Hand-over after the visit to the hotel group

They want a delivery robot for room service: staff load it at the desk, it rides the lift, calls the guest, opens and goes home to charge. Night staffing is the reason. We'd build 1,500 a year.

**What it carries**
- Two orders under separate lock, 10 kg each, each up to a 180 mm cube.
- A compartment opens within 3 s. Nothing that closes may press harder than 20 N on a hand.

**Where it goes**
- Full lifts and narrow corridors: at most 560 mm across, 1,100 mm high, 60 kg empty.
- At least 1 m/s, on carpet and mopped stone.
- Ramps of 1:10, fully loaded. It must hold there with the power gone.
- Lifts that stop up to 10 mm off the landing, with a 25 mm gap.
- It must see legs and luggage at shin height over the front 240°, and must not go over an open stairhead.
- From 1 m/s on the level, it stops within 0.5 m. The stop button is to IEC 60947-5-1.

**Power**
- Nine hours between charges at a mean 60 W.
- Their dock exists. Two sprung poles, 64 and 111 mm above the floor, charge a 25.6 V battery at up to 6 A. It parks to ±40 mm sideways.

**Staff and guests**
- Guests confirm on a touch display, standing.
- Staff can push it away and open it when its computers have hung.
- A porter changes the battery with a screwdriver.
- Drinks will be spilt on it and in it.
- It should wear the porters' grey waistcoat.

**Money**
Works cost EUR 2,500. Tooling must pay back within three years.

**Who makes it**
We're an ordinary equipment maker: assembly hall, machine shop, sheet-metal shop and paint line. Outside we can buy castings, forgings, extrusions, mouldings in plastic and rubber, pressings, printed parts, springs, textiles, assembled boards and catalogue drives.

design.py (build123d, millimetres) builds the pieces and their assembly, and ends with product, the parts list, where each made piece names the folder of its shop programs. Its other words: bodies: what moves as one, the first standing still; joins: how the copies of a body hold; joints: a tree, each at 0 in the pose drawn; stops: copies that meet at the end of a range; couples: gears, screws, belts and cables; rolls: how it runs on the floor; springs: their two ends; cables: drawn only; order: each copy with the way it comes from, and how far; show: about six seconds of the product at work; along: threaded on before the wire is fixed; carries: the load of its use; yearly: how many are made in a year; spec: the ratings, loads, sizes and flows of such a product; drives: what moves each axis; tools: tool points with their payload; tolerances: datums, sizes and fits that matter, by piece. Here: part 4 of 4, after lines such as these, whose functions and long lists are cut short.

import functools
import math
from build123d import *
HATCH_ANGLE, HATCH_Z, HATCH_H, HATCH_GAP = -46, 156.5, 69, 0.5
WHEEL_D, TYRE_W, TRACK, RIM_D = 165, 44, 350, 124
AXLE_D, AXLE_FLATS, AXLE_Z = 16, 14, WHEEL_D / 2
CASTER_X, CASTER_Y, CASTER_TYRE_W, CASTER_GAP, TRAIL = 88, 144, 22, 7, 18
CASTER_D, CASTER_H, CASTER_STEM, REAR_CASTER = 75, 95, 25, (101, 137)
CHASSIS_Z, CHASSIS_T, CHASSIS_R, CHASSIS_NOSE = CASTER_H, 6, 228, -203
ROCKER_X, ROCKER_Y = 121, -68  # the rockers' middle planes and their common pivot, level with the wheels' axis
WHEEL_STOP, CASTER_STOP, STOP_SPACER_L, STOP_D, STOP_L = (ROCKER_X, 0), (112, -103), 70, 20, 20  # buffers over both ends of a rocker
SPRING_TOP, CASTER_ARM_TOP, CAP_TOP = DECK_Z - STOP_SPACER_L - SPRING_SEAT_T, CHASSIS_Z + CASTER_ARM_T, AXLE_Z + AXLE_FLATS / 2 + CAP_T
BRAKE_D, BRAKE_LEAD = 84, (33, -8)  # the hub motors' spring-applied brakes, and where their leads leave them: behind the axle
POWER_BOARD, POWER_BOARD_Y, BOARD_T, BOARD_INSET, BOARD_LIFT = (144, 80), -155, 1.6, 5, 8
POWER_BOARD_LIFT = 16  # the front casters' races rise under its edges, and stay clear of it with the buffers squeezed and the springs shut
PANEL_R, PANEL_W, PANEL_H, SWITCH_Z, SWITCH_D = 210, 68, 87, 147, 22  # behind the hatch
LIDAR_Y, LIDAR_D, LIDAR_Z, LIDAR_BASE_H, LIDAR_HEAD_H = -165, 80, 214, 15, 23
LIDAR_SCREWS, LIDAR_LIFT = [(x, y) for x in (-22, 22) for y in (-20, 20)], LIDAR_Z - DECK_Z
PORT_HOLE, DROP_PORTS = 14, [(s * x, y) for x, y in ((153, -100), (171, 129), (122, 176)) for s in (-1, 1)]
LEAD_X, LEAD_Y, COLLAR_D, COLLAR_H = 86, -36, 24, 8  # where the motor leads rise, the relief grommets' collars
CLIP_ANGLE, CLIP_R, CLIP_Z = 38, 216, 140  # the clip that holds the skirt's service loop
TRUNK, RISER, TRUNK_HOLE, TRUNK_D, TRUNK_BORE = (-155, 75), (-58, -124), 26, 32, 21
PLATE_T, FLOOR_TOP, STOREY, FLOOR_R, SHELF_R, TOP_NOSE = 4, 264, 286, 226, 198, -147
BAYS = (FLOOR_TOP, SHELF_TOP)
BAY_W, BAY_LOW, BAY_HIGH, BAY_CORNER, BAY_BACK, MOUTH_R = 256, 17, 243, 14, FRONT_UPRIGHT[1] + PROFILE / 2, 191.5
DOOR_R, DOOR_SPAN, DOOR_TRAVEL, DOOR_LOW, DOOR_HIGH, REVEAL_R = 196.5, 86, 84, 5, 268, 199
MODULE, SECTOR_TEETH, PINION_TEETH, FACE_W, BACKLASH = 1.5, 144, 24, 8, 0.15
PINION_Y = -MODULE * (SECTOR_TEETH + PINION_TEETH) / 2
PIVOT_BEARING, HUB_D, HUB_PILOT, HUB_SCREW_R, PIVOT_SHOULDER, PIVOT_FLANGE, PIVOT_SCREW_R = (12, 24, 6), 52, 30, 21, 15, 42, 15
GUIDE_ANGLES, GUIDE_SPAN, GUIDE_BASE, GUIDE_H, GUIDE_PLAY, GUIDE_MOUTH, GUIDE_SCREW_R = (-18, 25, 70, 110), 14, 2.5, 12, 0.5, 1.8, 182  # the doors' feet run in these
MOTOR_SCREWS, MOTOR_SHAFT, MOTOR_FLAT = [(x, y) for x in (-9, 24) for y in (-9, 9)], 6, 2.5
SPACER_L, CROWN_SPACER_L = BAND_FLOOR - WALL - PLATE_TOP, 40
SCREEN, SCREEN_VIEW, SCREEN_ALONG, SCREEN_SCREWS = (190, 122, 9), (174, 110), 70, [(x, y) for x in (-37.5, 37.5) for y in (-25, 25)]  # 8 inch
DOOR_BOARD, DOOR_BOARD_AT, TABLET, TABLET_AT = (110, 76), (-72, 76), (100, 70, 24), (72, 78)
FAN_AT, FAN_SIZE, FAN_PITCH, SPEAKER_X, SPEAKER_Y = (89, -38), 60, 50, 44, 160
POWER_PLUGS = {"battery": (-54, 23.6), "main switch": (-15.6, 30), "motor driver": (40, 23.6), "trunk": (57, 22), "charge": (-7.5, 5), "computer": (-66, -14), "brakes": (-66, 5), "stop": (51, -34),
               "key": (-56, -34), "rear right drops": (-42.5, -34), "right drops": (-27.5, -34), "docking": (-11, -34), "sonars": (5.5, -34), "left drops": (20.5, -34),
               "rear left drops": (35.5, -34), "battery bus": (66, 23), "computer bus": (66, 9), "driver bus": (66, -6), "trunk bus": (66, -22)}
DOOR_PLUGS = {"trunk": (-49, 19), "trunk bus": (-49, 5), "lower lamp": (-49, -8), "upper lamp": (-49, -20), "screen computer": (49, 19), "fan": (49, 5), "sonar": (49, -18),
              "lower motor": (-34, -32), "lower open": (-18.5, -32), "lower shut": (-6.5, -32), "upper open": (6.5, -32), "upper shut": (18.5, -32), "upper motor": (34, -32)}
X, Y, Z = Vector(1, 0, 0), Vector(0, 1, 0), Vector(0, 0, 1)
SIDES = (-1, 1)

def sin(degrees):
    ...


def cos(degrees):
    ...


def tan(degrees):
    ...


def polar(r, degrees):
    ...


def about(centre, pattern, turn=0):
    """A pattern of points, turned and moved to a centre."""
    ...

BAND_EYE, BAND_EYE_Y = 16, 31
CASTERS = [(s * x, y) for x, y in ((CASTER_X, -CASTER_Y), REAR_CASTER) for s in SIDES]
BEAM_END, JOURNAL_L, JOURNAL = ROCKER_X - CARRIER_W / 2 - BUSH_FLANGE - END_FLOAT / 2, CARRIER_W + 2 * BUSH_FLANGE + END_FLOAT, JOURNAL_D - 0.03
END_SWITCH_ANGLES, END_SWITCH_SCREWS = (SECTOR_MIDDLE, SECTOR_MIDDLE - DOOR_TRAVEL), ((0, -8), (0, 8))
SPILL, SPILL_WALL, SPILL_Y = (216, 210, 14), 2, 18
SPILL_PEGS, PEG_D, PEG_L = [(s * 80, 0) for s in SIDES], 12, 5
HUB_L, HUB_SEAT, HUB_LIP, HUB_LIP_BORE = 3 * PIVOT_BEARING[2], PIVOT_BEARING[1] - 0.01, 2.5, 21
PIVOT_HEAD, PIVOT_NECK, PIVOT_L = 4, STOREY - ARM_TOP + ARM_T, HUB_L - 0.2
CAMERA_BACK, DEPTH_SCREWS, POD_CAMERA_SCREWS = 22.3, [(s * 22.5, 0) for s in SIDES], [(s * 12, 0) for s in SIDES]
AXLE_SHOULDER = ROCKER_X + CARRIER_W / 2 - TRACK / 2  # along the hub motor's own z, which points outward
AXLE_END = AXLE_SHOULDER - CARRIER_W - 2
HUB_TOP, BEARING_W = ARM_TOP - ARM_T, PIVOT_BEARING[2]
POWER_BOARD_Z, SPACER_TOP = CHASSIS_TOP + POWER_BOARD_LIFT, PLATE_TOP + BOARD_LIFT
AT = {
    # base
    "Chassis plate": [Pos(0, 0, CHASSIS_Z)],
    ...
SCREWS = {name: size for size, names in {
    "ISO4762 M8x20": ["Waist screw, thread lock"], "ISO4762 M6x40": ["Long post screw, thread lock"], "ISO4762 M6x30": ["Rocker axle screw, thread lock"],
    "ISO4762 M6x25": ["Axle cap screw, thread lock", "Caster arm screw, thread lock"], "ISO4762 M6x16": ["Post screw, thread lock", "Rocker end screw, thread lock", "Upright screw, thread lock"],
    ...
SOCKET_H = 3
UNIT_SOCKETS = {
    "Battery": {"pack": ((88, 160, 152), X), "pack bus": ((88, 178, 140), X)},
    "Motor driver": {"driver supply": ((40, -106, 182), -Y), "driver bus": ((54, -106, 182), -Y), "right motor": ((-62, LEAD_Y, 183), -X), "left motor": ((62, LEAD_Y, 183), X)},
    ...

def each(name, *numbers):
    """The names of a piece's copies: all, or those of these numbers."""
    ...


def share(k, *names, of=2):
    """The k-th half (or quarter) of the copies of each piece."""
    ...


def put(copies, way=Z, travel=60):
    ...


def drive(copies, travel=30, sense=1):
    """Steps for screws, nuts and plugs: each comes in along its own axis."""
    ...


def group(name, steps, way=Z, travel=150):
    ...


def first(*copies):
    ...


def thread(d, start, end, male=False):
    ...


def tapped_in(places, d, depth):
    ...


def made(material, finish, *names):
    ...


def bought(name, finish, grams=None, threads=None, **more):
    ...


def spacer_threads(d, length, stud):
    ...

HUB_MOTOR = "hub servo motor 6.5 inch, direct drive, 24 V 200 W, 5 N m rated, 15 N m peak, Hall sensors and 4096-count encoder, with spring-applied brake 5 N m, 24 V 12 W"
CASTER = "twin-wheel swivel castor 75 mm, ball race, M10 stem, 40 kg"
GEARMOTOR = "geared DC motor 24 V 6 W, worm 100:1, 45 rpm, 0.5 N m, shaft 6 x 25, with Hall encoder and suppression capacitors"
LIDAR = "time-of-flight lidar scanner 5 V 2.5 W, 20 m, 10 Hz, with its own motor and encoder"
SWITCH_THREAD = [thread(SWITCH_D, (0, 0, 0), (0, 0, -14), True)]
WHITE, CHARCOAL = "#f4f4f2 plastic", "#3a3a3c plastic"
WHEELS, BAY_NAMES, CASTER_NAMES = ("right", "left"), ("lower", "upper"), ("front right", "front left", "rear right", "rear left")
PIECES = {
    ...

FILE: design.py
    **made("PC-ABS V0", WHITE, "Contact carrier"), **made("PC-ABS", CHARCOAL, "Top band"), **made("PC-ABS", "#48484a plastic", "Sensor bezel"),
    **made("ABS", "#111113 plastic", "Pod housing"), **made("PC", "#68686c plastic", "Pod window"), **made("acrylic", "#2c2c2e plastic", "Camera window"),
    **made("fabric", "#8e8e8e fabric", "Left waistcoat panel", "Right waistcoat panel"),
    **made("brass CW617N", "nickel", "Charging strip"), **made("acetal (POM)", "white plastic", "Door sector", "Door guide"), **made("foam", "black rubber", "Screen gasket"),
    **made("mild steel S235", "dark grey paint", "Chassis plate", "Deck", "Lidar plate"), **made("mild steel S235", "zinc steel", "Door arm", "Battery bar"),
    **made("structural steel S355", "zinc steel", "Axle cap", "Caster arm"),
    **made("steel DC01", "zinc steel", "Battery strap", "Angle bracket", "Switch panel", "Bezel clamp", "Depth camera bracket", "Pod bracket", "Screen frame"),
    **made("aluminium 5052-H32", "aluminium", "Cargo floor", "Shelf", "Top plate"), **made("aluminium 6063-T6", "aluminium", "Upright"),
    **made("aluminium 6061-T6", "aluminium", "Wheel carrier", "Trunk post", "Door hub"),
    **made("free-cutting steel 11SMnPb30", "zinc steel", "Standoff", "Waist post"), **made("stainless steel 303", "stainless steel", "Door pivot", "Bearing spacer", "Rocker axle"),
    **made("brass C360", "brass", "Door pinion"),
    **made("FR4", "green plastic", "Power board", "Door board"),
    **made("spring steel", "blackened steel", "Caster spring", "Wheel spring"),
    **{name: {"bought": size} for name, size in SCREWS.items()},
    "Caster nut": {"bought": "ISO7040 M10"}, "Clinch nut": {"bought": "CLINCH M4"},
    "Shelf washer": {"bought": "ISO7089 M4"}, "Terminal washer": {"bought": "ISO7089 M4"}, "Rear shell washer": {"bought": "ISO7089 M4"}, "Pinion set screw, thread lock": {"bought": "ISO4026 M4x5"},
    "Hatch magnet": {"bought": "MAGNET 6x3"}, "Sector magnet": {"bought": "MAGNET 6x3"},
    "Pivot bearing inner ring": {"bought": "BEARING 6901"}, "Pivot bearing outer ring": {"bought": "BEARING 6901"},
    "Pivot washer": bought("large washer ISO 7093 5.3 x 15 x 1.2", "zinc steel", material="mild steel S235"),
    "Rocker washer": bought("large washer DIN 440 6.6 x 22 x 2", "zinc steel", material="mild steel S235"),
    "Seat washer": bought("large washer 6.4 x 30 x 1.25", "zinc steel", material="mild steel S235"),
    "Buffer spacer": bought("steel hexagon spacer M6 x 70, male-female", "zinc steel", 46, spacer_threads(6, STOP_SPACER_L, 6)),
    "Switch nut": bought("panel nut M22 x 1.5", "black plastic", 2, [thread(SWITCH_D, (0, 0, 0), (0, 0, 4))]),
    "Board spacer": bought("hexagon spacer M3 x 8, male-female", "brass", 1.3, spacer_threads(3, BOARD_LIFT, 5)),
    "Power board spacer": bought("hexagon spacer M3 x 16, male-female", "brass", 2.5, spacer_threads(3, POWER_BOARD_LIFT, 5)),
    "Lidar spacer": bought("hexagon spacer M3 x 16, male-female", "brass", 2.5, spacer_threads(3, LIDAR_LIFT, 5)),
    "Band spacer": bought("hexagon spacer M4 x 50, male-female", "brass", 16, spacer_threads(4, SPACER_L, 6)),
    "Crown spacer": bought("hexagon spacer M4 x 40, male-female", "brass", 13, spacer_threads(4, CROWN_SPACER_L, 8)),
    "Hub motor stator": bought(HUB_MOTOR, "steel", 1350), "Hub motor rotor": bought(HUB_MOTOR, "dark grey paint", 1250),
    "Hub motor brake": bought(HUB_MOTOR, "zinc steel", 540), "Hub motor bearing": bought(HUB_MOTOR, "steel", 39), "Tyre": bought(HUB_MOTOR, "black rubber", 480, material="rubber NR"),
    "Caster stem": bought(CASTER, "zinc steel", 120, [thread(10, (0, 0, CASTER_H), (0, 0, CASTER_H + CASTER_STEM), True)]),
    "Caster fork": bought(CASTER, "black paint", 170), "Caster wheels": bought(CASTER, "black rubber", 210),
    "Rocker bush": bought("flanged polymer sleeve bearing 16 x 18 x 17", "#d8d0a8 plastic", 1.6, material="acetal (POM)"),
    "Suspension buffer": bought("rubber buffer 20 x 20, M6 stud", "black rubber", 14, [thread(6, (0, 0, 0), (0, 0, 10), True)], material="rubber NR"),
    "Door buffer": bought("rubber buffer 15 x 15, M4 stud", "black rubber", 5, [thread(4, (0, 0, 0), (0, 0, 6), True)], material="rubber NR"),
    "Grommet": bought("cable grommet for a 26 mm hole", "black rubber", 2, material="rubber EPDM"),
    "Terminal sleeve": bought("brass spacer sleeve 4.2 x 6 x 2.5", "brass", 0.3),
    "Small grommet": bought("cable grommet for a 14 mm hole", "black rubber", 1, material="rubber EPDM"),
    "Relief grommet": bought("cable grommet for a 26 mm hole, with a collar for a tie", "black rubber", 3, material="rubber EPDM"),
    "Cable tie": bought("cable tie 3.6 mm", "black plastic", 0.5, material="PA6"), "Cable clip": bought("self-adhesive raised cable clip 11 mm, releasable", "black plastic", 3, material="PA6"),
    "Liner foot": bought("self-adhesive rubber bumper 24 x 14", "black rubber", 6, material="rubber EPDM"),
    "Battery pad": bought("self-adhesive foam pad 120 x 20 x 5", "black rubber", 1.5, material="foam"),
    "Lidar seal": bought("self-adhesive closed-cell foam strip 6 x 3, cut to length", "black rubber", 0.7, material="foam"),
    "Hole plug": bought("push-in silicone hole plug 8 mm", "#f4f4f2 rubber", 0.3, material="silicone"),
    "Battery": bought("LiFePO4 battery pack 25.6 V 24 Ah with protection board, thermistor and a coulomb counter on RS485", "#2b62b5 plastic", 5600),
    "Motor driver": bought("two-channel hub servo driver 24 V, 2 x 15 A, RS485, with a logic supply, a stop input that takes the torque off and an input that lifts its forward speed limit", "black paint", 430),
    "Navigation computer": bought("fanless navigation computer 12 V 15 W with inertial unit", "dark grey paint", 620),
    "Screen computer": bought("Android computer 12 V 8 W with Wi-Fi, 4G, lift radio and audio amplifier", "aluminium", 210),
    "Lidar base": bought(LIDAR, "black plastic", 120, tapped_in(LIDAR_SCREWS, 3, 6)), "Lidar rotor": bought(LIDAR, "black plastic", 70),
    "Sonar": bought("ultrasonic sensor pair 5 V 0.1 W, RS485, in rubber sleeves", "#262628 plastic", 22),
    "Docking eye": bought("infrared docking receiver 5 V, 5 mm", "#303032 plastic", 1),
    "Drop sensor": bought("infrared drop sensor 5 V 0.15 W, beam 35 degrees ahead", "black plastic", 14),
    "Main switch": bought("latching main switch 22 mm, 32 V DC 30 A", "black plastic", 35, SWITCH_THREAD),
    "Release key switch": bought("key switch 22 mm, three positions, springs back to the middle, two make contacts, 24 V 3 A", "chrome", 60, SWITCH_THREAD),
    "Emergency stop button": bought("latching emergency stop button 22 mm, two break contacts, 24 V 3 A", "#c8201a plastic", 45, SWITCH_THREAD),
    "Door gearmotor": bought(GEARMOTOR, "zinc steel", 170, tapped_in(MOTOR_SCREWS, 3, 6)), "Door gearmotor shaft": bought(GEARMOTOR, "steel", 8),
    "End switch": bought("Hall-effect end switch 5 V", "black plastic", 3, tapped_in(END_SWITCH_SCREWS, 3, 5)),
    "Bay lamp": bought("LED light bar 24 V 2 W, self-adhesive", "white plastic", 18),
    "Touchscreen": bought("touchscreen 8 inch, 12 V 4 W", "#15181c plastic", 330, tapped_in(SCREEN_SCREWS, 3, 5)),
    "Depth camera": bought("stereo depth camera, USB 5 V 2 W", "dark grey paint", 72, tapped_in(DEPTH_SCREWS, 3, 6)),
    "Pod camera": bought("wide-angle camera, USB 5 V 1 W", "black plastic", 45, tapped_in(POD_CAMERA_SCREWS, 3, 6)),
    "Microphone": bought("electret microphone 6 mm", "black plastic", 0.25), "Speaker": bought("box speaker 4 ohm 5 W", "black plastic", 48),
    "Antenna": bought("self-adhesive film antenna", "black plastic", 2), "Fan": bought("fan 60 x 15, 24 V 1.5 W", "black plastic", 35),
}



def swing(lever, face):
    """Degrees until a face of the rocker, so high over its pivot, meets the far edge of a buffer."""
    reach, high = lever + STOP_D / 2 - 1, SPRING_TOP - STOP_L - AXLE_Z
    return round(math.degrees(math.acos(face / math.hypot(reach, high)) - math.atan2(reach, high)), 1)


ROCKER_RANGE = [-swing(ROCKER_Y - CASTER_STOP[1], CASTER_ARM_TOP - AXLE_Z), swing(WHEEL_STOP[1] - ROCKER_Y, CAP_TOP - AXLE_Z)]
BODIES, JOINTS = {"chassis": each("Chassis plate")}, []
for k, (side, s) in enumerate(zip(WHEELS, SIDES)):
    BODIES[f"{side} rocker"] = share(k, "Wheel carrier", "Rocker bush", "Axle cap", "Axle cap screw, thread lock", "Hub motor stator", "Hub motor brake", "Hub motor bearing", "Caster arm", "Caster arm screw, thread lock")
    BODIES[f"{side} rocker"] += share(k, "Caster stem", "Caster nut", of=4)
    BODIES[f"{side} wheel"] = share(k, "Hub motor rotor", "Tyre")
    JOINTS += [{"name": f"{side} suspension", "type": "hinge", "on": "chassis", "moves": f"{side} rocker", "at": [s * ROCKER_X, ROCKER_Y, AXLE_Z], "axis": [1, 0, 0], "range": ROCKER_RANGE},
               {"name": f"{side} wheel", "type": "hinge", "on": f"{side} rocker", "moves": f"{side} wheel", "at": [s * TRACK / 2, 0, AXLE_Z], "axis": [1, 0, 0]}]
for k, (name, (x, y), base) in enumerate(zip(CASTER_NAMES, CASTERS, ("right rocker", "left rocker", "chassis", "chassis")), 1):
    BODIES[f"{name} caster fork"], BODIES[f"{name} caster wheels"] = each("Caster fork", k), each("Caster wheels", k)
    JOINTS += [{"name": f"{name} caster swivel", "type": "hinge", "on": base, "moves": f"{name} caster fork", "at": [x, y, CASTER_H - 6], "axis": [0, 0, 1]},
               {"name": f"{name} caster roll", "type": "hinge", "on": f"{name} caster fork", "moves": f"{name} caster wheels", "at": [x, y - TRAIL, CASTER_D / 2], "axis": [1, 0, 0]}]
for k, (name, bay) in enumerate(zip(BAY_NAMES, BAYS)):
    BODIES[f"{name} door"] = share(k, "Door", "Door screw, nylon patch", "Door arm", "Door hub", "Hub screw, thread lock", "Door sector", "Sector screw, thread lock", "Sector magnet", "Pivot bearing outer ring") + each("Clinch nut")[5 * k:5 * k + 5]
    BODIES[f"{name} pinion"] = share(k, "Door gearmotor shaft", "Door pinion", "Pinion set screw, thread lock")
    JOINTS += [{"name": f"{name} door", "type": "hinge", "on": "chassis", "moves": f"{name} door", "at": [0, 0, bay + HUB_TOP - HUB_L / 2], "axis": [0, 0, -1], "range": [0, DOOR_TRAVEL]},
               {"name": f"{name} pinion", "type": "hinge", "on": "chassis", "moves": f"{name} pinion", "at": [0, PINION_Y, bay + STOREY], "axis": [0, 0, -1]}]
BODIES["lidar rotor"] = each("Lidar rotor")
JOINTS.append({"name": "lidar", "type": "hinge", "on": "chassis", "moves": "lidar rotor", "at": [0, LIDAR_Y, LIDAR_Z + LIDAR_BASE_H + 4], "axis": [0, 0, 1]})

CLINCHED = ["Door arm-1"] * 5 + ["Door arm-2"] * 5 + each("Angle bracket", 19, 20, 21, 22) + ["Depth camera bracket-1"] * 2 + ["Screen frame-1"] * 4 + each("Angle bracket", 3, 4, 25, 26)
JOINS = [
    *[[clinch, sheet, "press"] for clinch, sheet in zip(each("Clinch nut"), CLINCHED)],
    *[[tie, collar, "tie"] for tie, collar in zip(each("Cable tie"), each("Relief grommet"))], *[[clip, "Chassis plate-1", "glue"] for clip in each("Cable clip")],
    *[[foot, plate, "glue"] for k, plate in enumerate(("Cargo floor-1", "Shelf-1")) for foot in share(k, "Liner foot")],
    *[[bush, f"Wheel carrier-{k + 1}", "press"] for k in (0, 1) for bush in share(k, "Rocker bush")],
    *[[sonar_pair, "Front skirt-1", "glue"] for sonar_pair in each("Sonar", 1, 2, 3)], ["Sonar-4", "Sensor bezel-1", "glue"],
    *[[eye, "Contact carrier-1", "glue"] for eye in each("Docking eye", 1, 2)], ["Docking eye-3", "Front skirt-1", "glue"],
    *[[magnet, other, how] for magnet in each("Hatch magnet") for other, how in (("Service hatch-1", "glue"), ("Switch panel-1", "magnet"))],
    *[[f"{one}-{k}", f"{other}-{k}", how] for k in (1, 2) for one, other, how in (("Bay lamp", "Bay liner", "glue"), ("Spill tray", "Bay liner", "rests"))],
    *[[race, f"Door hub-{k + 1}", "press"] for k in (0, 1) for race in share(k, "Pivot bearing outer ring")],
    *[[f"{side} waistcoat panel-1", "Front shell-1", "glue"] for side in ("Left", "Right")],
    ["Battery pad-1", "Battery strap-1", "glue"], ["Battery pad-2", "Battery bar-1", "glue"], ["Screen gasket-1", "Touchscreen-1", "glue"], ["Lidar seal-1", "Lidar base-1", "glue"],
    ["Hole plug-1", "Rear shell-1", "press"], ["Pod window-1", "Pod housing-1", "glue"], ["Camera window-1", "Sensor bezel-1", "glue"], ["Microphone-1", "Sensor bezel-1", "glue"],
    *[[antenna, "Top band-1", "glue"] for antenna in each("Antenna")],
]


def rocker(k):
    """Steps that slide a bushed carrier onto its journal."""
    bushes = group(f"{WHEELS[k]} carrier", [first(*share(k, "Wheel carrier")), *drive(share(k, "Rocker bush"), 20)], SIDES[k] * X, 45)
    return [*bushes, *drive(share(k, "Rocker washer"), 10), *drive(share(k, "Rocker end screw, thread lock"))]


def door_deck(k, plate):
    """The plate over a bay, with that bay's gearmotor on top and its door arm hung under it."""
    inner, outer = share(k, "Pivot bearing inner ring"), share(k, "Pivot bearing outer ring")
    arm = group(f"{BAY_NAMES[k]} door arm", [
        first(*share(k, "Door hub")), put([inner[0], outer[0]], -Z, 25), put(share(k, "Bearing spacer"), -Z, 25), put([inner[1], outer[1]], -Z, 25),
        *group(f"{BAY_NAMES[k]} arm plate", clinched(f"Door arm-{k + 1}", *range(5 * k + 1, 5 * k + 6)), Z, 20), *drive(share(k, "Hub screw, thread lock")), put(share(k, "Sector magnet"), Z, 10), put(share(k, "Door sector"), Z, 20), *drive(share(k, "Sector screw, thread lock"))], -Z, 60)
    return [first(plate), put(share(k, "Door gearmotor", "Door gearmotor shaft"), Z, 40), *drive(share(k, "Gearmotor screw, thread lock")), put(share(k, "Door pinion"), -Z, 30), *drive(share(k, "Pinion set screw, thread lock"), 10),
            put(share(k, "End switch"), -Z, 10), *drive(share(k, "End switch screw")), put(share(k, "Door buffer"), -Z, 10), put(each(("Grommet", "Relief grommet")[k]), Z, 10),
            put(share(k, "Door pivot")), *drive(share(k, "Pivot screw, thread lock")), *arm, put(share(k, "Pivot washer"), -Z, 10), *drive(share(k, "Pivot end screw, thread lock"))]


def guides(k):
    return [put(share(k, "Door guide"), Z, 20), *drive(share(k, "Door guide screw"))]


def clinched(copy, *nuts):
    """Steps that press self-clinching nuts into a sheet piece."""
    return [first(copy), *drive(each("Clinch nut", *nuts), 5)]


def nut_brackets(*numbers, way=Z):
    """Steps that fit brackets, each with its clinch nut."""
    return [step for n in numbers for step in group(f"bracket {n}", clinched(f"Angle bracket-{n}", CLINCHED.index(f"Angle bracket-{n}") + 1), way, 20)]


ORDER = [
    first("Chassis plate-1"),
    *group("rockers", [first("Rocker axle-1"), *rocker(0), *rocker(1)], -Z, 40), *drive(each("Rocker axle screw, thread lock"), 40),
    put(each("Caster arm"), Z, 20), *drive(each("Caster arm screw, thread lock")),
    *[put(share(k, "Caster stem", "Caster fork", "Caster wheels", of=4), -Z, 30) for k in range(4)], *drive(each("Caster nut")),
    put(each("Standoff"), Z, 20), *drive(each("Post screw, thread lock")[:4] + each("Long post screw, thread lock"), 45),
    *[put(share(k, "Hub motor stator", "Hub motor brake", "Hub motor bearing", "Hub motor rotor", "Tyre"), Z, 120) for k in (0, 1)], put(each("Axle cap"), Z, 20), *drive(each("Axle cap screw, thread lock")),
    put(each("Drop sensor"), -Z, 20), *drive(each("Drop sensor screw")), put(each("Small grommet")[:-1] + each("Cable clip"), Z, 10),
    put(each("Angle bracket", 23, 24), Z, 20), *nut_brackets(25, 26), *nut_brackets(3, 4, way=-Z), *drive(each("Bracket screw", 3, 4, 19, 20, 21, 22)),
    put(each("Power board spacer"), Z, 10), put(each("Power board")), *drive(share(0, "Board screw")),
    put(each("Navigation computer")), *drive(each("Computer screw")),
    put(each("Switch panel")), *drive(each("Panel screw")), *drive(each("Main switch"), 40), *drive(each("Switch nut", 1), 36),
    *group("strap", [first("Battery strap-1"), put(each("Battery pad", 1), -Z, 100)], Z, 40), *drive(each("Strap screw")),
    put(each("Caster spring") + each("Wheel spring"), Z, 20),
    *group("deck", [
        first("Deck-1"), put(each("Buffer spacer"), -Z, 10), put(each("Seat washer"), -Z, 10), put(each("Suspension buffer"), -Z, 15), put(each("Motor driver"), -Z, 20), *drive(each("Driver screw")),
        put(each("Waist post"), Z, 20), *drive(share(0, "Waist screw, thread lock")),
        *group("lidar unit", [first("Lidar plate-1"), put(each("Small grommet")[-1:], Z, 10),
                              *group("lidar", [first("Lidar base-1", "Lidar rotor-1"), *drive(each("Lidar spacer"), 10)], Z, 20), *drive(each("Lidar screw"))], -Z, 60),
        *drive(each("Lidar plate screw"))], Z, 110),
    *drive(each("Post screw, thread lock")[4:]),
    put(each("Lidar seal"), Z, 40), put(each("Trunk post"), Z, 10), put(each("Base cover"), Z, 70), *drive(each("Cover screw")),
    *group("upper frame", [first("Cargo floor-1"), *guides(0), put(each("Upright"), Z, 20), *drive(share(0, "Upright screw, thread lock"))], Z, 30), *drive(share(1, "Waist screw, thread lock")),
    put(each("Angle bracket", 5, 6), Z, 20), *nut_brackets(19, 20), *drive(each("Bracket screw", 5, 6, 15, 16)),
    put(each("Angle bracket", 11, 12, 13, 14), Z, 320), *drive(each("Bracket screw", 11, 12, 13, 14)),
    *group("shelf", [*door_deck(0, "Shelf-1"), *guides(1), put(each("Angle bracket", 7, 8), Z, 20), *drive(each("Bracket screw", 7, 8))], Z, 340),
    *drive(each("Shelf washer")), *drive(each("Shelf screw")),
    *group("top plate", [*door_deck(1, "Top plate-1"), put(each("Angle bracket", 9, 10), Z, 20), *nut_brackets(21, 22), *drive(each("Bracket screw", 9, 10, 17, 18))], Z, 60),
    *drive(share(1, "Upright screw, thread lock")), put(each("Cable tie"), Z, 10),
    put(each("Front shell"), -Y, 250), {"put": each("Front shell screw", 1, 2), "path": [[0, 20, 0], [0, 0, 30], [0, 420, 0]]}, *drive(each("Front shell screw")[2:], 20),
    put(each("Screen computer") + each("Speaker") + each("Fan")), *drive(each("Unit screw") + each("Fan screw")),
    put(each("Board spacer"), Z, 10), put(each("Door board")), *drive(share(1, "Board screw")), put(each("Band spacer")),
    {"group": "head", "steps": [
        first("Top band-1"),
        *group("bezel", [first("Sensor bezel-1"), *drive(each("Camera window"), 20), put(each("Sonar", 4) + each("Microphone"), Y, 15)], -Y, 40),
        put(each("Bezel clamp"), Y, 20), *drive(each("Bezel screw")),
        *group("screen", [*clinched("Screen frame-1", 17, 18, 19, 20), *drive(each("Touchscreen")), *drive(each("Screen screw"), 12), *drive(each("Screen gasket"), 10)], Z, 30), *drive(each("Screen frame screw")),
        *group("depth camera", [*clinched("Depth camera bracket-1", 15, 16), *drive(each("Depth camera"), 10), *drive(each("Camera screw", 1, 2), 12)], Y, 60),
        *group("pod", [first("Pod bracket-1"), put(each("Pod camera"), -Y, 10), *drive(each("Camera screw", 3, 4)), put(each("Pod housing"), -Y, 70), *drive(each("Pod screw")), put(each("Pod window"), -Y, 10)], Z, 30),
        *drive(each("Camera bracket screw")), put(each("Antenna"), Z, 10)]},
    # The head is plugged in while it hangs 180 above its seat, and the crown while it hangs 90 above its own: their leads have service loops.
    {"put": ["@head"], "path": [[0, 4, 0], [0, 0, 180]]},
    *drive(each("Band screw") + each("Crown spacer")),
    *group("crown", [first("Crown-1"), *drive(each("Emergency stop button") + each("Release key switch"), 40), *drive(each("Switch nut", 2, 3), 36)], Z, 90), *drive(each("Crown screw")),
    put(each("Liner foot"), Z, 20),
    *[step for k, name in enumerate(BAY_NAMES) for step in group(f"{name} liner", [first(*share(k, "Bay liner")), put(share(k, "Bay lamp"), Y, 300)], Y, 330)], *drive(each("Liner screw"), 20),
    {"put": each("Spill tray"), "path": [[0, 0, PEG_L + 1], [0, 300, 0]]}, {"put": each("Door"), "path": [[0, 0, GUIDE_H - DOOR_LOW + 1], [0, 60, 0]]},
    *drive(each("Door screw, nylon patch")), put(each("Rear shell"), Y, 250), *drive(each("Rear shell washer"), 50), *drive(each("Rear shell screw") + each("Hole plug"), 50),
    put(each("Left waistcoat panel"), (X - Y).normalized()), put(each("Right waistcoat panel"), (-X - Y).normalized()),
    # What a service call takes off goes on last.
    *group("front skirt", [
        first("Front skirt-1"), *drive(each("Sonar", 1, 2, 3) + each("Docking eye", 3), 15, -1),
        *group("contacts", [first("Contact carrier-1"), put(each("Charging strip"), -Y, 20),
                           *drive(each("Terminal sleeve")), *drive(each("Terminal washer")), *drive(each("Terminal screw")), put(each("Docking eye", 1, 2), Y, 15)], Y, 50),
        *drive(each("Carrier screw")), put(each("Angle bracket", 1, 2, 15, 16), Y, 30), *drive(each("Skirt screw", 1, 2, 3, 4))], -Y, 260),
    *drive(each("Bracket screw", 1, 2)),
    put(each("Battery"), Y, 260), *group("bar", [first("Battery bar-1"), put(each("Battery pad", 2), -Y, 10)], Y, 30), *drive(each("Battery bar screw")),
    *group("rear skirt", [first("Rear skirt-1"), put(each("Angle bracket", 17, 18), -Y, 30), *drive(each("Skirt screw", 5, 6))], Y, 260), *drive(each("Rear skirt screw"), 50),
    *group("hatch", [first("Service hatch-1"), *drive(each("Hatch magnet"), 10, -1)], (sin(HATCH_ANGLE), -cos(HATCH_ANGLE), 0), 50),
]


def cable(d, colour, *path):
    """A cable on the chassis along straight runs, bent at four diameters or as far as the runs allow."""
    path = [Vector(p) for p in path]
    runs = [b - a for a, b in zip(path, path[1:])]
    wants = [0, *[4.2 * d * tan(a.get_angle(b) / 2) for a, b in zip(runs, runs[1:])], 0]
    fits = [min(1, run.length / max(a + b, 1)) for run, a, b in zip(runs, wants, wants[1:])]
    cuts = [want * min(a, b) for want, a, b in zip(wants, [1, *fits], [*fits, 1])]
    through = []
    for start, run, a, b in zip(path, runs, cuts, cuts[1:]):
        for along in (a, run.length - b)[:1 + (run.length - a - b > 0.3)]:
            through.append(["chassis", [round(v, 2) for v in start + run.normalized() * along], [round(v, 4) for v in run.normalized()]])
    return {"d": d, "finish": f"{colour} rubber", "through": through}


def plug(board, name, height, aside=0):
    """Down from a height into a board's socket."""
    plugs, (x, y), z = (POWER_PLUGS, (0, POWER_BOARD_Y), POWER_BOARD_Z) if board == "power" else (DOOR_PLUGS, DOOR_BOARD_AT, SPACER_TOP)
    x, y = x + plugs[name][0] + aside, y + plugs[name][1]
    return [(x, y, height), (x, y, z + BOARD_T)]


def socket(name, run, aside=0):
    """Straight into a bought unit's socket."""
    at, way = next(sockets[name] for sockets in UNIT_SOCKETS.values() if name in sockets)
    return [Vector(at) + X * aside + way * (SOCKET_H + run), Vector(at) + X * aside + way * SOCKET_H]


def lead(copy, at, way, run):
    """Straight out of a part, at a point in its own frame."""
    name, number = copy.rsplit("-", 1)
    return [(AT[name][int(number) - 1] * Pos(Vector(at) + way * k)).position for k in (0, run)]


def rise(port, dx, dy, *heights):
    return [(port[0] + dx, port[1] + dy, z) for z in heights]


def motor_lead(side, s):
    """Phases, Hall sensors and encoder: it leaves the axle's inner end, on the far side of the rocker from the tyre, and a loop under the chassis takes up the rocking."""
    bend, low, end = -LEAD_Y / 2, AXLE_Z - 6, socket(f"{side} motor", 0)[1]
    fixed = cable(6, "black", (s * (LEAD_X - bend), LEAD_Y, low), (s * LEAD_X, LEAD_Y, low), (s * LEAD_X, LEAD_Y, end.Z), end)
    loop = [[f"{side} rocker", [s * (TRACK / 2 + AXLE_END), 0, AXLE_Z], [-s, 0, 0]], ["chassis", [s * (LEAD_X - bend), 0, low + 2], [-s, 0, 0]], ["chassis", [s * (LEAD_X - 2 * bend), -bend, low], [0, -1, 0]]]
    return {**fixed, "through": loop + fixed["through"]}


def brake_lead(side, s):
    """It leaves the brake's inner face behind the rocker, hangs in a loop round the motor's lead, and rises beside it."""
    y, z, low = BRAKE_LEAD[0], AXLE_Z + BRAKE_LEAD[1], AXLE_Z - 17
    fixed = cable(3, "black", (s * 62, -8, low), (s * 62, -26, low), (s * 80, -26, low), (s * 80, -26, 138), (s * 72, -60, 138), (s * 72, -104, 138),
                  *[(50, -146, 146), (-40, -146, 146)][:2 * (s > 0)], *plug("power", "brakes", 146, s))
    loop = [[f"{side} rocker", [s * (TRACK / 2 + AXLE_SHOULDER + 0.5), y, z], [-s, 0, 0]], ["chassis", [s * 86, y, low + 3], [-s, 0, 0]], ["chassis", [s * 62, y - 24, low], [0, -1, 0]]]
    return {**fixed, "through": loop + fixed["through"]}


def drop_leads(k, side, s):
    """One side's four drop sensors, from the nose back; each two share a plug."""
    nose, front_quarter, rear_quarter, tail = (f"Drop sensor-{2 * n + k + 1}" for n in range(4))
    ports, forward = DROP_PORTS[k::2], lambda x, z: [(s * x, 60, z), (s * x, -90, z), (s * (x - 17), -x - 74, z)]
    return [cable(2.5, "grey", *lead(nose, (s * 9, -5.5, -12), -Y, 11), (s * 39, -216, 100), (s * 38, -207, 118), (s * 38, -207, 136), *plug("power", f"{side} drops", 136, -1.5)),
            cable(2.5, "grey", *lead(front_quarter, (0, 5.5, -16), Y, 8), *rise(ports[0], 0, 0, CHASSIS_Z - 16, 122), (s * 124, -136, 131), (s * 76, -176, 133), *plug("power", f"{side} drops", 138, 1.5)),
            cable(2.5, "grey", *lead(rear_quarter, (0, 5.5, -11), Y, 12), *rise(ports[1], 0, 0, CHASSIS_Z - 11, 138), (s * 140, 140, 138), *forward(101, 138), *plug("power", f"rear {side} drops", 146, 1.5)),
            cable(2.5, "grey", *lead(tail, (0, 5.5, -11), Y, 10), *rise(ports[2], 0, 0, CHASSIS_Z - 11, 130), *forward(98, 138), *plug("power", f"rear {side} drops", 142, -1.5))]


def skirt_loop(k):
    """The way of the k-th of the front skirt's eight leads through their service loop: 350 mm, so that they are plugged in while the skirt stands off."""
    out, up = polar(3.5, 45 * k)
    way = ((14, CLIP_R, 1), (26, CLIP_R, 1), (CLIP_ANGLE - 4, CLIP_R, 1), (CLIP_ANGLE + 4, CLIP_R, 1), (52, CLIP_R, 1), (61, CLIP_R, 1), (61, CLIP_R - 36, -1), (38, CLIP_R - 32, -1))
    return [(*polar(r + sense * out, angle - 90), CLIP_Z + up) for angle, r, sense in way]


def coil(start, r, z):
    """A service loop of one turn on the top plate, from that angle on."""
    return [(*about((0, -42), [polar(r, start + 45 * k)])[0], z + k / 2) for k in range(9)]


def to_trunk(x, dx, dy, z, top):
    """Between computer and driver, along the battery's right side at x, and up the trunk post."""
    return [(-50, -52, z), (x, -52, z), (x, TRUNK[1] + dy, z), *rise(TRUNK, dx, dy, z, top)]


# Rails. Battery 25.6 V, 30 A fuse, main switch. DRIVE: precharged through 50 ohms, then closed by the 35 A relay, and read back, so that a welded contact is
# found; 20 A to the motor driver. A diode across the relay returns to the pack what the motors give back while it is open, and a suppressor clamps the rail.
# DOORS: 3 A fuse, through a diode from DRIVE. +24V: 5 A fuse; relay coil, brakes, lamps, fan, converters and the motor driver's logic. KEY: 3 A fuse, ahead of the
# main switch. Power board: 12 V 1.5 A (navigation computer), 5 V 0.5 A (sensors), 3.3 V. Door board: 12 V 1.3 A (screen computer, screen),
# 5 V 0.2 A (encoders, end switches, chest sonar), 3.3 V. Dock: 29.2 V 6 A, 10 A fuse, and a Schottky diode to the battery's side of the main switch: it charges
# a flat or switched-off robot, and the strips are never live from the pack. A plated hole in each board grounds the frame.
# Stop button: one contact breaks the plus of the relay's coil, the precharge and the brakes; the other the minus of the driver's stop input, which takes the torque
# off, and the controller then drops relay and brakes as well. The brakes alone stop the robot (1.7 to 2.4 m/s2) and hold it, as they do when the power fails.
# Speed limit: the motor driver holds the wheels to 0.25 m/s, in reverse always and forward until its limit input is fed, through the driver's bus cable. Two timers in
# series on the power board feed it. The board's controller restarts one at each report of floor ahead from the map, the other at each from the depth camera; the
# reports come over the RS485 bus and are numbered, so that an old one doesn't count. Either timer drops out after 0.1 s of silence.
# Key switch, for staff; it works with the main switch off, and needs no controller. Held to the left, it lifts the brakes. Held to the right, it feeds the door
# bridges, sets their opening inputs and grounds their closing ones. With a dead pack the bays are reached by the rear shell's four screws and each door's two.
# Hub motors with their Hall sensors and encoders: the motor driver, by the two motor leads. Their brakes: the power board's switch, by two leads of their own (1 A to
# lift, then half the volts). Door motors and encoders: the door board's DRV8871 bridges (0.25 A, 14 N at a door's edge; a door whose encoder stalls is reversed), by
# six-core leads; end switches, lamps and fan: the same board. Drop sensors, docking eyes, key switch and stop button: the power board; the key's door line goes on
# in the trunk's bus cable. Sonars, motor driver, the pack's gauge and both boards: one RS485 bus to the navigation computer, which also
# feeds the lidar. Cameras, screen, microphone, speakers, antennas: screen computer.
# Sockets whose rails lie on different pins differ in family or pin count, so that a lead in the wrong one either doesn't fit or does no harm.
# The leads of the base's sonars, of each two drop sensors, of the docking eyes and of the speakers are spliced into one plug each, the antennas have three small sockets, lamps and buttons
# a plug at their backs, and the charging leads end in ring terminals under their washers; plugs, splices, terminals and the looms' ties are not drawn
CABLES = [
    # supply
    cable(7, "red", *socket("pack", 24)[::-1], (105, 30, 152), (105, -96, 152), (0, -96, 152), *plug("power", "battery", 160)),
    cable(7, "red", *lead("Main switch-1", (10, 0, -27), X, 30), (-72, -150, 176), *plug("power", "main switch", 176)),
    cable(7, "red", *plug("power", "motor driver", 182)[::-1], socket("driver supply", 0)[1]),
    cable(3, "red", *lead("Terminal screw-3", (0, 0, 2.2), Z, 26), (-22, -207, 136), *skirt_loop(6), *plug("power", "charge", 144, -2)),
    cable(3, "black", *lead("Terminal screw-2", (0, 0, 2.2), Z, 13), (31, -219.5, 102), (25, -207, 116), (25, -207, 135), *skirt_loop(5), *plug("power", "charge", 144, 2)),
    cable(4.5, "red", *plug("power", "computer", 156)[::-1], (-92, -122, 136), *socket("computer supply", 37)),
    motor_lead("right", -1), motor_lead("left", 1), brake_lead("right", -1), brake_lead("left", 1),
    # the base's buses and sensors
    cable(4, "grey", *socket("pack bus", 20)[::-1], (102, 30, 143), (102, -92, 143), *plug("power", "battery bus", 147)),
    cable(4.5, "grey", *plug("power", "driver bus", 182)[::-1], *socket("driver bus", 20)),
    cable(4, "grey", *plug("power", "computer bus", 162)[::-1], (118, -76, 162), (118, -51, 150), *socket("computer bus", 55)),
    cable(3.5, "black", *lead("Lidar base-1", (0, 0, 0), -Z, 44), (76, -156, 170), (90, -118, 134), *socket("lidar", 34)),
    *drop_leads(0, "right", -1), *drop_leads(1, "left", 1),
    *[cable(1.6, "grey", *lead(f"Docking eye-{k}", (0, 0, -8), -Z, run), *via, *skirt_loop(place), *plug("power", "docking", 136, aside))
      for k, run, via, place, aside in ((1, 32, [(-12, -207, 138)], 4, -4), (2, 32, [(16, -207, 138)], 7, 4), (3, 20, [], 0, 0))],
    *[cable(2.5, "grey", *lead(f"Sonar-{k}", (0, -10, -10.6), -Y, 14), *via, *skirt_loop(k), *plug("power", "sonars", 140, aside))
      for k, via, aside in ((1, [(-100, -192, 160), (-20, -220, 146)], -3), (2, [(0, -220, 146)], 0), (3, [(100, -192, 168), (25, -216, 168), (25, -216, 145)], 3))],
    # up the trunk post
    cable(6, "red", *plug("power", "trunk", 160)[::-1], (50, -52, 160), *to_trunk(-106, -4.5, -3, 160, 876), *plug("door", "trunk", 876)),
    cable(4, "grey", *plug("power", "trunk bus", 144)[::-1], (20, -110, 144), *to_trunk(-100, 3, -5, 144, 866), *plug("door", "trunk bus", 866)),
    cable(4, "yellow", *plug("power", "stop", 158)[::-1], (14, -120, 159), *to_trunk(-99, 6, 2, 154, 860), (-140, -20, 860), (-172, -20, 860), (-174, 88, 860), (-130, 124, 862),
          *lead("Emergency stop button-1", (0, 0, -34), -Z, 16)[::-1]),
    cable(3, "yellow", *plug("power", "key", 149)[::-1], (-74, -120, 149), (-106, -88, 149), (-106, TRUNK[1] + 7, 149), *rise(TRUNK, 4, 7, 149, 855), (-140, -20, 855), (-172, -20, 855), (-174, 88, 855),
          (-126, 138, 856), (-20, 138, 856), *lead("Release key switch-1", (0, 0, -34), -Z, 16)[::-1]),
    cable(5, "blue", *socket("computer network", 59)[::-1], (-122, -51, 170), (-108, -10, 170), (-108, TRUNK[1] + 5.5, 170), *rise(TRUNK, -1.5, 5.5, 170, 878), (-140, 20, 878), (-100, -2, 848), (-10, 28, 844), *socket("screen network", 24)),
    # doors and lamps
    cable(4, "black", *lead("Door gearmotor-1", (67, -7.5, 12.7), -Y, 22), (-20, -160, 590), *rise(RISER, -4, -4, 630, 872), (-86, -20, 872), *plug("door", "lower motor", 872)),
    cable(4, "black", *lead("Door gearmotor-2", (67, 3, 23.2), Z, 20), (20, -30, 879), *plug("door", "upper motor", 879)),
    cable(2, "grey", *lead("End switch-1", (0, 0, -4.5), -Z, 9.5), (-30, -80, 560), *rise(RISER, 5, 3, 560, 862), (-66, -20, 862), *plug("door", "lower shut", 862)),
    cable(2, "grey", *lead("End switch-2", (0, 0, -4.5), -Z, 9.5), *rise(RISER, 0, 6, 560, 858), (-76, -20, 858), *plug("door", "lower open", 858)),
    *[cable(2, "grey", *lead(f"End switch-{k}", (0, 0, -4.5), -Z, 21.5), *plug("door", name, 858)) for k, name in ((3, "upper shut"), (4, "upper open"))],
    # a lamp's lead hangs in a loop, and is plugged in before its liner slides home
    cable(2.5, "white", *lead("Bay lamp-1", (0, 0, 0), -Z, 30), (0, -129, BAYS[0] + 50), *rise(RISER, 3, -5, BAYS[0] + 50, 881), (-128, 10, 868), (-134, 50, 860), *plug("door", "lower lamp", 860)),
    cable(2.5, "white", *lead("Bay lamp-2", (0, 0, 0), -Z, 22), (0, -121, BAYS[1] + 50), *rise(RISER, -5.5, 3, BAYS[1] + 50, 858), (-122, 0, 858), *plug("door", "upper lamp", 858)),
    # head
    cable(4, "red", *plug("door", "screen computer", 880)[::-1], *socket("screen supply", 17)),

    cable(2.5, "red", *lead("Fan-1", (-FAN_SIZE / 2, 0, 8), -X, 25), (12, -10, 864), (8, 81, 864), *plug("door", "fan", 864)),
    cable(2.5, "grey", *lead("Sonar-4", (0, 0, -16.6), -Z, 22), (-38, -153, 812), (-38, -153, 870), *coil(225, 44, 870), (-10, -60, 876), *plug("door", "sonar", 876)),
    cable(4, "black", *lead("Touchscreen-1", (0, 0, 0), -Z, 28), (0, BAND_EYE_Y, 850), *coil(135, 40, 848), (-30, -50, 854), (10, -50, 854), (50, -10, 852), *socket("screen", 22)),
    cable(3.5, "black", *lead("Pod camera-1", (0, 0, 0), -Z, 46), (0, -72, 868), *coil(0, 38, 866), (45, -5, 868), *socket("pod camera", 25)),
    cable(3.5, "black", *lead("Depth camera-1", (0, 0, 0), -Z, 28), (15, -100, 862), *coil(0, 43, 860), (60, 0, 862), *socket("depth camera", 20)),
    cable(1.6, "black", *lead("Microphone-1", (0, 0, 3), Z, 5.4), (0, -188.5, 769), (0, -168, 769), (52, -154, 769), (52, -154, 868), *coil(0, 47, 866), (97, 0, 866), *socket("microphone", 15)),
    *[cable(2, "black", *lead(f"Speaker-{k}", (x, -10, 12), -Y, 14), *socket("speakers", 12, aside)) for k, x, aside in ((1, 0, -3), (2, 8, 3))],
    cable(1.2, "black", *lead("Antenna-1", (25, 0, 0.7), X, 4), (-72, -22, 897), (-72, -10, 897), (-72, -10, 878), *coil(180, 40, 876), (-20, -75, 881), (30, -60, 881), *socket("antennas", 17, -3)),
    cable(1.2, "black", *lead("Antenna-2", (-25, 0, 0.7), -X, 6), (74, -22, 897), (74, -10, 897), (74, -10, 878), *coil(45, 42, 876)[::-1], *socket("antennas", 14, 3)),
    cable(1.2, "black", *lead("Antenna-3", (25, 0, 0.7), X, 20), (66, -24, 897), (70, -10, 897), (70, -10, 878), *coil(45, 44, 876)[::-1], *socket("antennas", 14)),
]


SWUNG, STRAIGHT = ({f"{name} caster swivel": angle for name in CASTER_NAMES} for angle in (180, 0))
SHOW, scanned = [], 0
for move, seconds in (({"roll": -200}, 0.8), ({"roll": -120, **SWUNG}, 0.5), ({"roll": 400}, 1.3), ({"upper door": DOOR_TRAVEL}, 1), ({"lower door": DOOR_TRAVEL}, 1),
                      ({"upper door": 0, "lower door": 0}, 1), ({"roll": 320, **STRAIGHT}, 0.5), ({"roll": 0}, 0.9)):
    scanned += 720 * seconds
    SHOW.append({"move": {**move, "lidar": round(scanned)}, "seconds": seconds})

product = {
    "name": "Hotel delivery robot",
    "yearly": 1500,
    "pieces": PIECES, "bodies": BODIES, "joints": JOINTS, "joins": JOINS, "order": ORDER, "cables": CABLES,
    "stops": [{"joint": f"{side} suspension", "at": at, "between": [f"{piece}-{k + 1}", stop]} for k, side in enumerate(WHEELS)
              for at, piece, stop in zip(ROCKER_RANGE, ("Caster arm", "Axle cap"), share(k, "Suspension buffer"))],
    "springs": [{"copy": copy, "from": [f"{side} rocker", [s * x, y, z]], "to": ["chassis", [s * x, y, SPRING_TOP]]}
                for name, (x, y), z in (("Caster spring", CASTER_STOP, CASTER_ARM_TOP), ("Wheel spring", WHEEL_STOP, CAP_TOP)) for copy, side, s in zip(each(name), WHEELS, SIDES)],
    "couples": [{"follows": f"{name} pinion", "drive": f"{name} door", "ratio": -SECTOR_TEETH / PINION_TEETH, "between": share(k, "Door pinion", "Door sector")} for k, name in enumerate(BAY_NAMES)],
    # Without power the brakes hold the wheels with 5 N m each, against 3.5 on a 7 degree ramp with 20 kg; the doors are held by their worms.
    "drives": [*[{"joint": f"{side} wheel", "by": share(k, "Hub motor stator", "Hub motor rotor"), "rated": 5, "peak": 15, "speed": 835, "brake": True} for k, side in enumerate(WHEELS)],
               *[{"joint": f"{name} door", "by": share(k, "Door gearmotor", "Door gearmotor shaft"), "rated": 2, "peak": 2.7, "speed": 40} for k, name in enumerate(BAY_NAMES)],
               {"joint": "lidar", "by": ["Lidar base-1", "Lidar rotor-1"], "rated": 0.005, "peak": 0.015, "speed": 3600}],
    "rolls": {"along": [0, -1, 0], "wheels": [*[[f"{side} wheel", f"Tyre-{k}"] for k, side in enumerate(WHEELS, 1)], *[[f"{name} caster roll", f"Caster wheels-{k}"] for k, name in enumerate(CASTER_NAMES, 1)]]},
    "tools": [{"on": f"Spill tray-{k}", "at": [0, SPILL_Y, bay + BAY_LOW + SPILL_WALL], "payload_kg": 10} for k, bay in enumerate(BAYS, 1)],
    "carries": [{"on": [tray], "newtons": 100} for tray in each("Spill tray")],
    "tolerances": {
        "Door hub": {"datums": [[0, HUB_SCREW_R, 0], [HUB_PILOT / 2, 0, 1]], "features": [{"at": [HUB_SEAT / 2, 0, -HUB_L / 2], "size": "JS7", "ra": 1.6}]},
        "Door pivot": {"datums": [[PIVOT_SCREW_R, 0, 0], [PIVOT_SHOULDER / 2 - 0.05, 0, -2]], "features": [{"at": [PIVOT_BEARING[0] / 2, 0, -PIVOT_NECK - PIVOT_L / 2], "size": "h6", "ra": 0.8}]},
        "Wheel carrier": {"features": [{"at": [0, ROCKER_Y, 0], "size": "H7"}]},
        "Rocker axle": {"features": [{"at": [JOURNAL / 2, 0, s * (BEAM_END + JOURNAL_L / 2)], "size": "h8", "ra": 0.8} for s in SIDES]},
    },
    "show": SHOW,
    "spec": {"size": [502, 500, 962], "grams": 50000, "volts": 25.6, "watts": 60, "run_hours": 9},
}
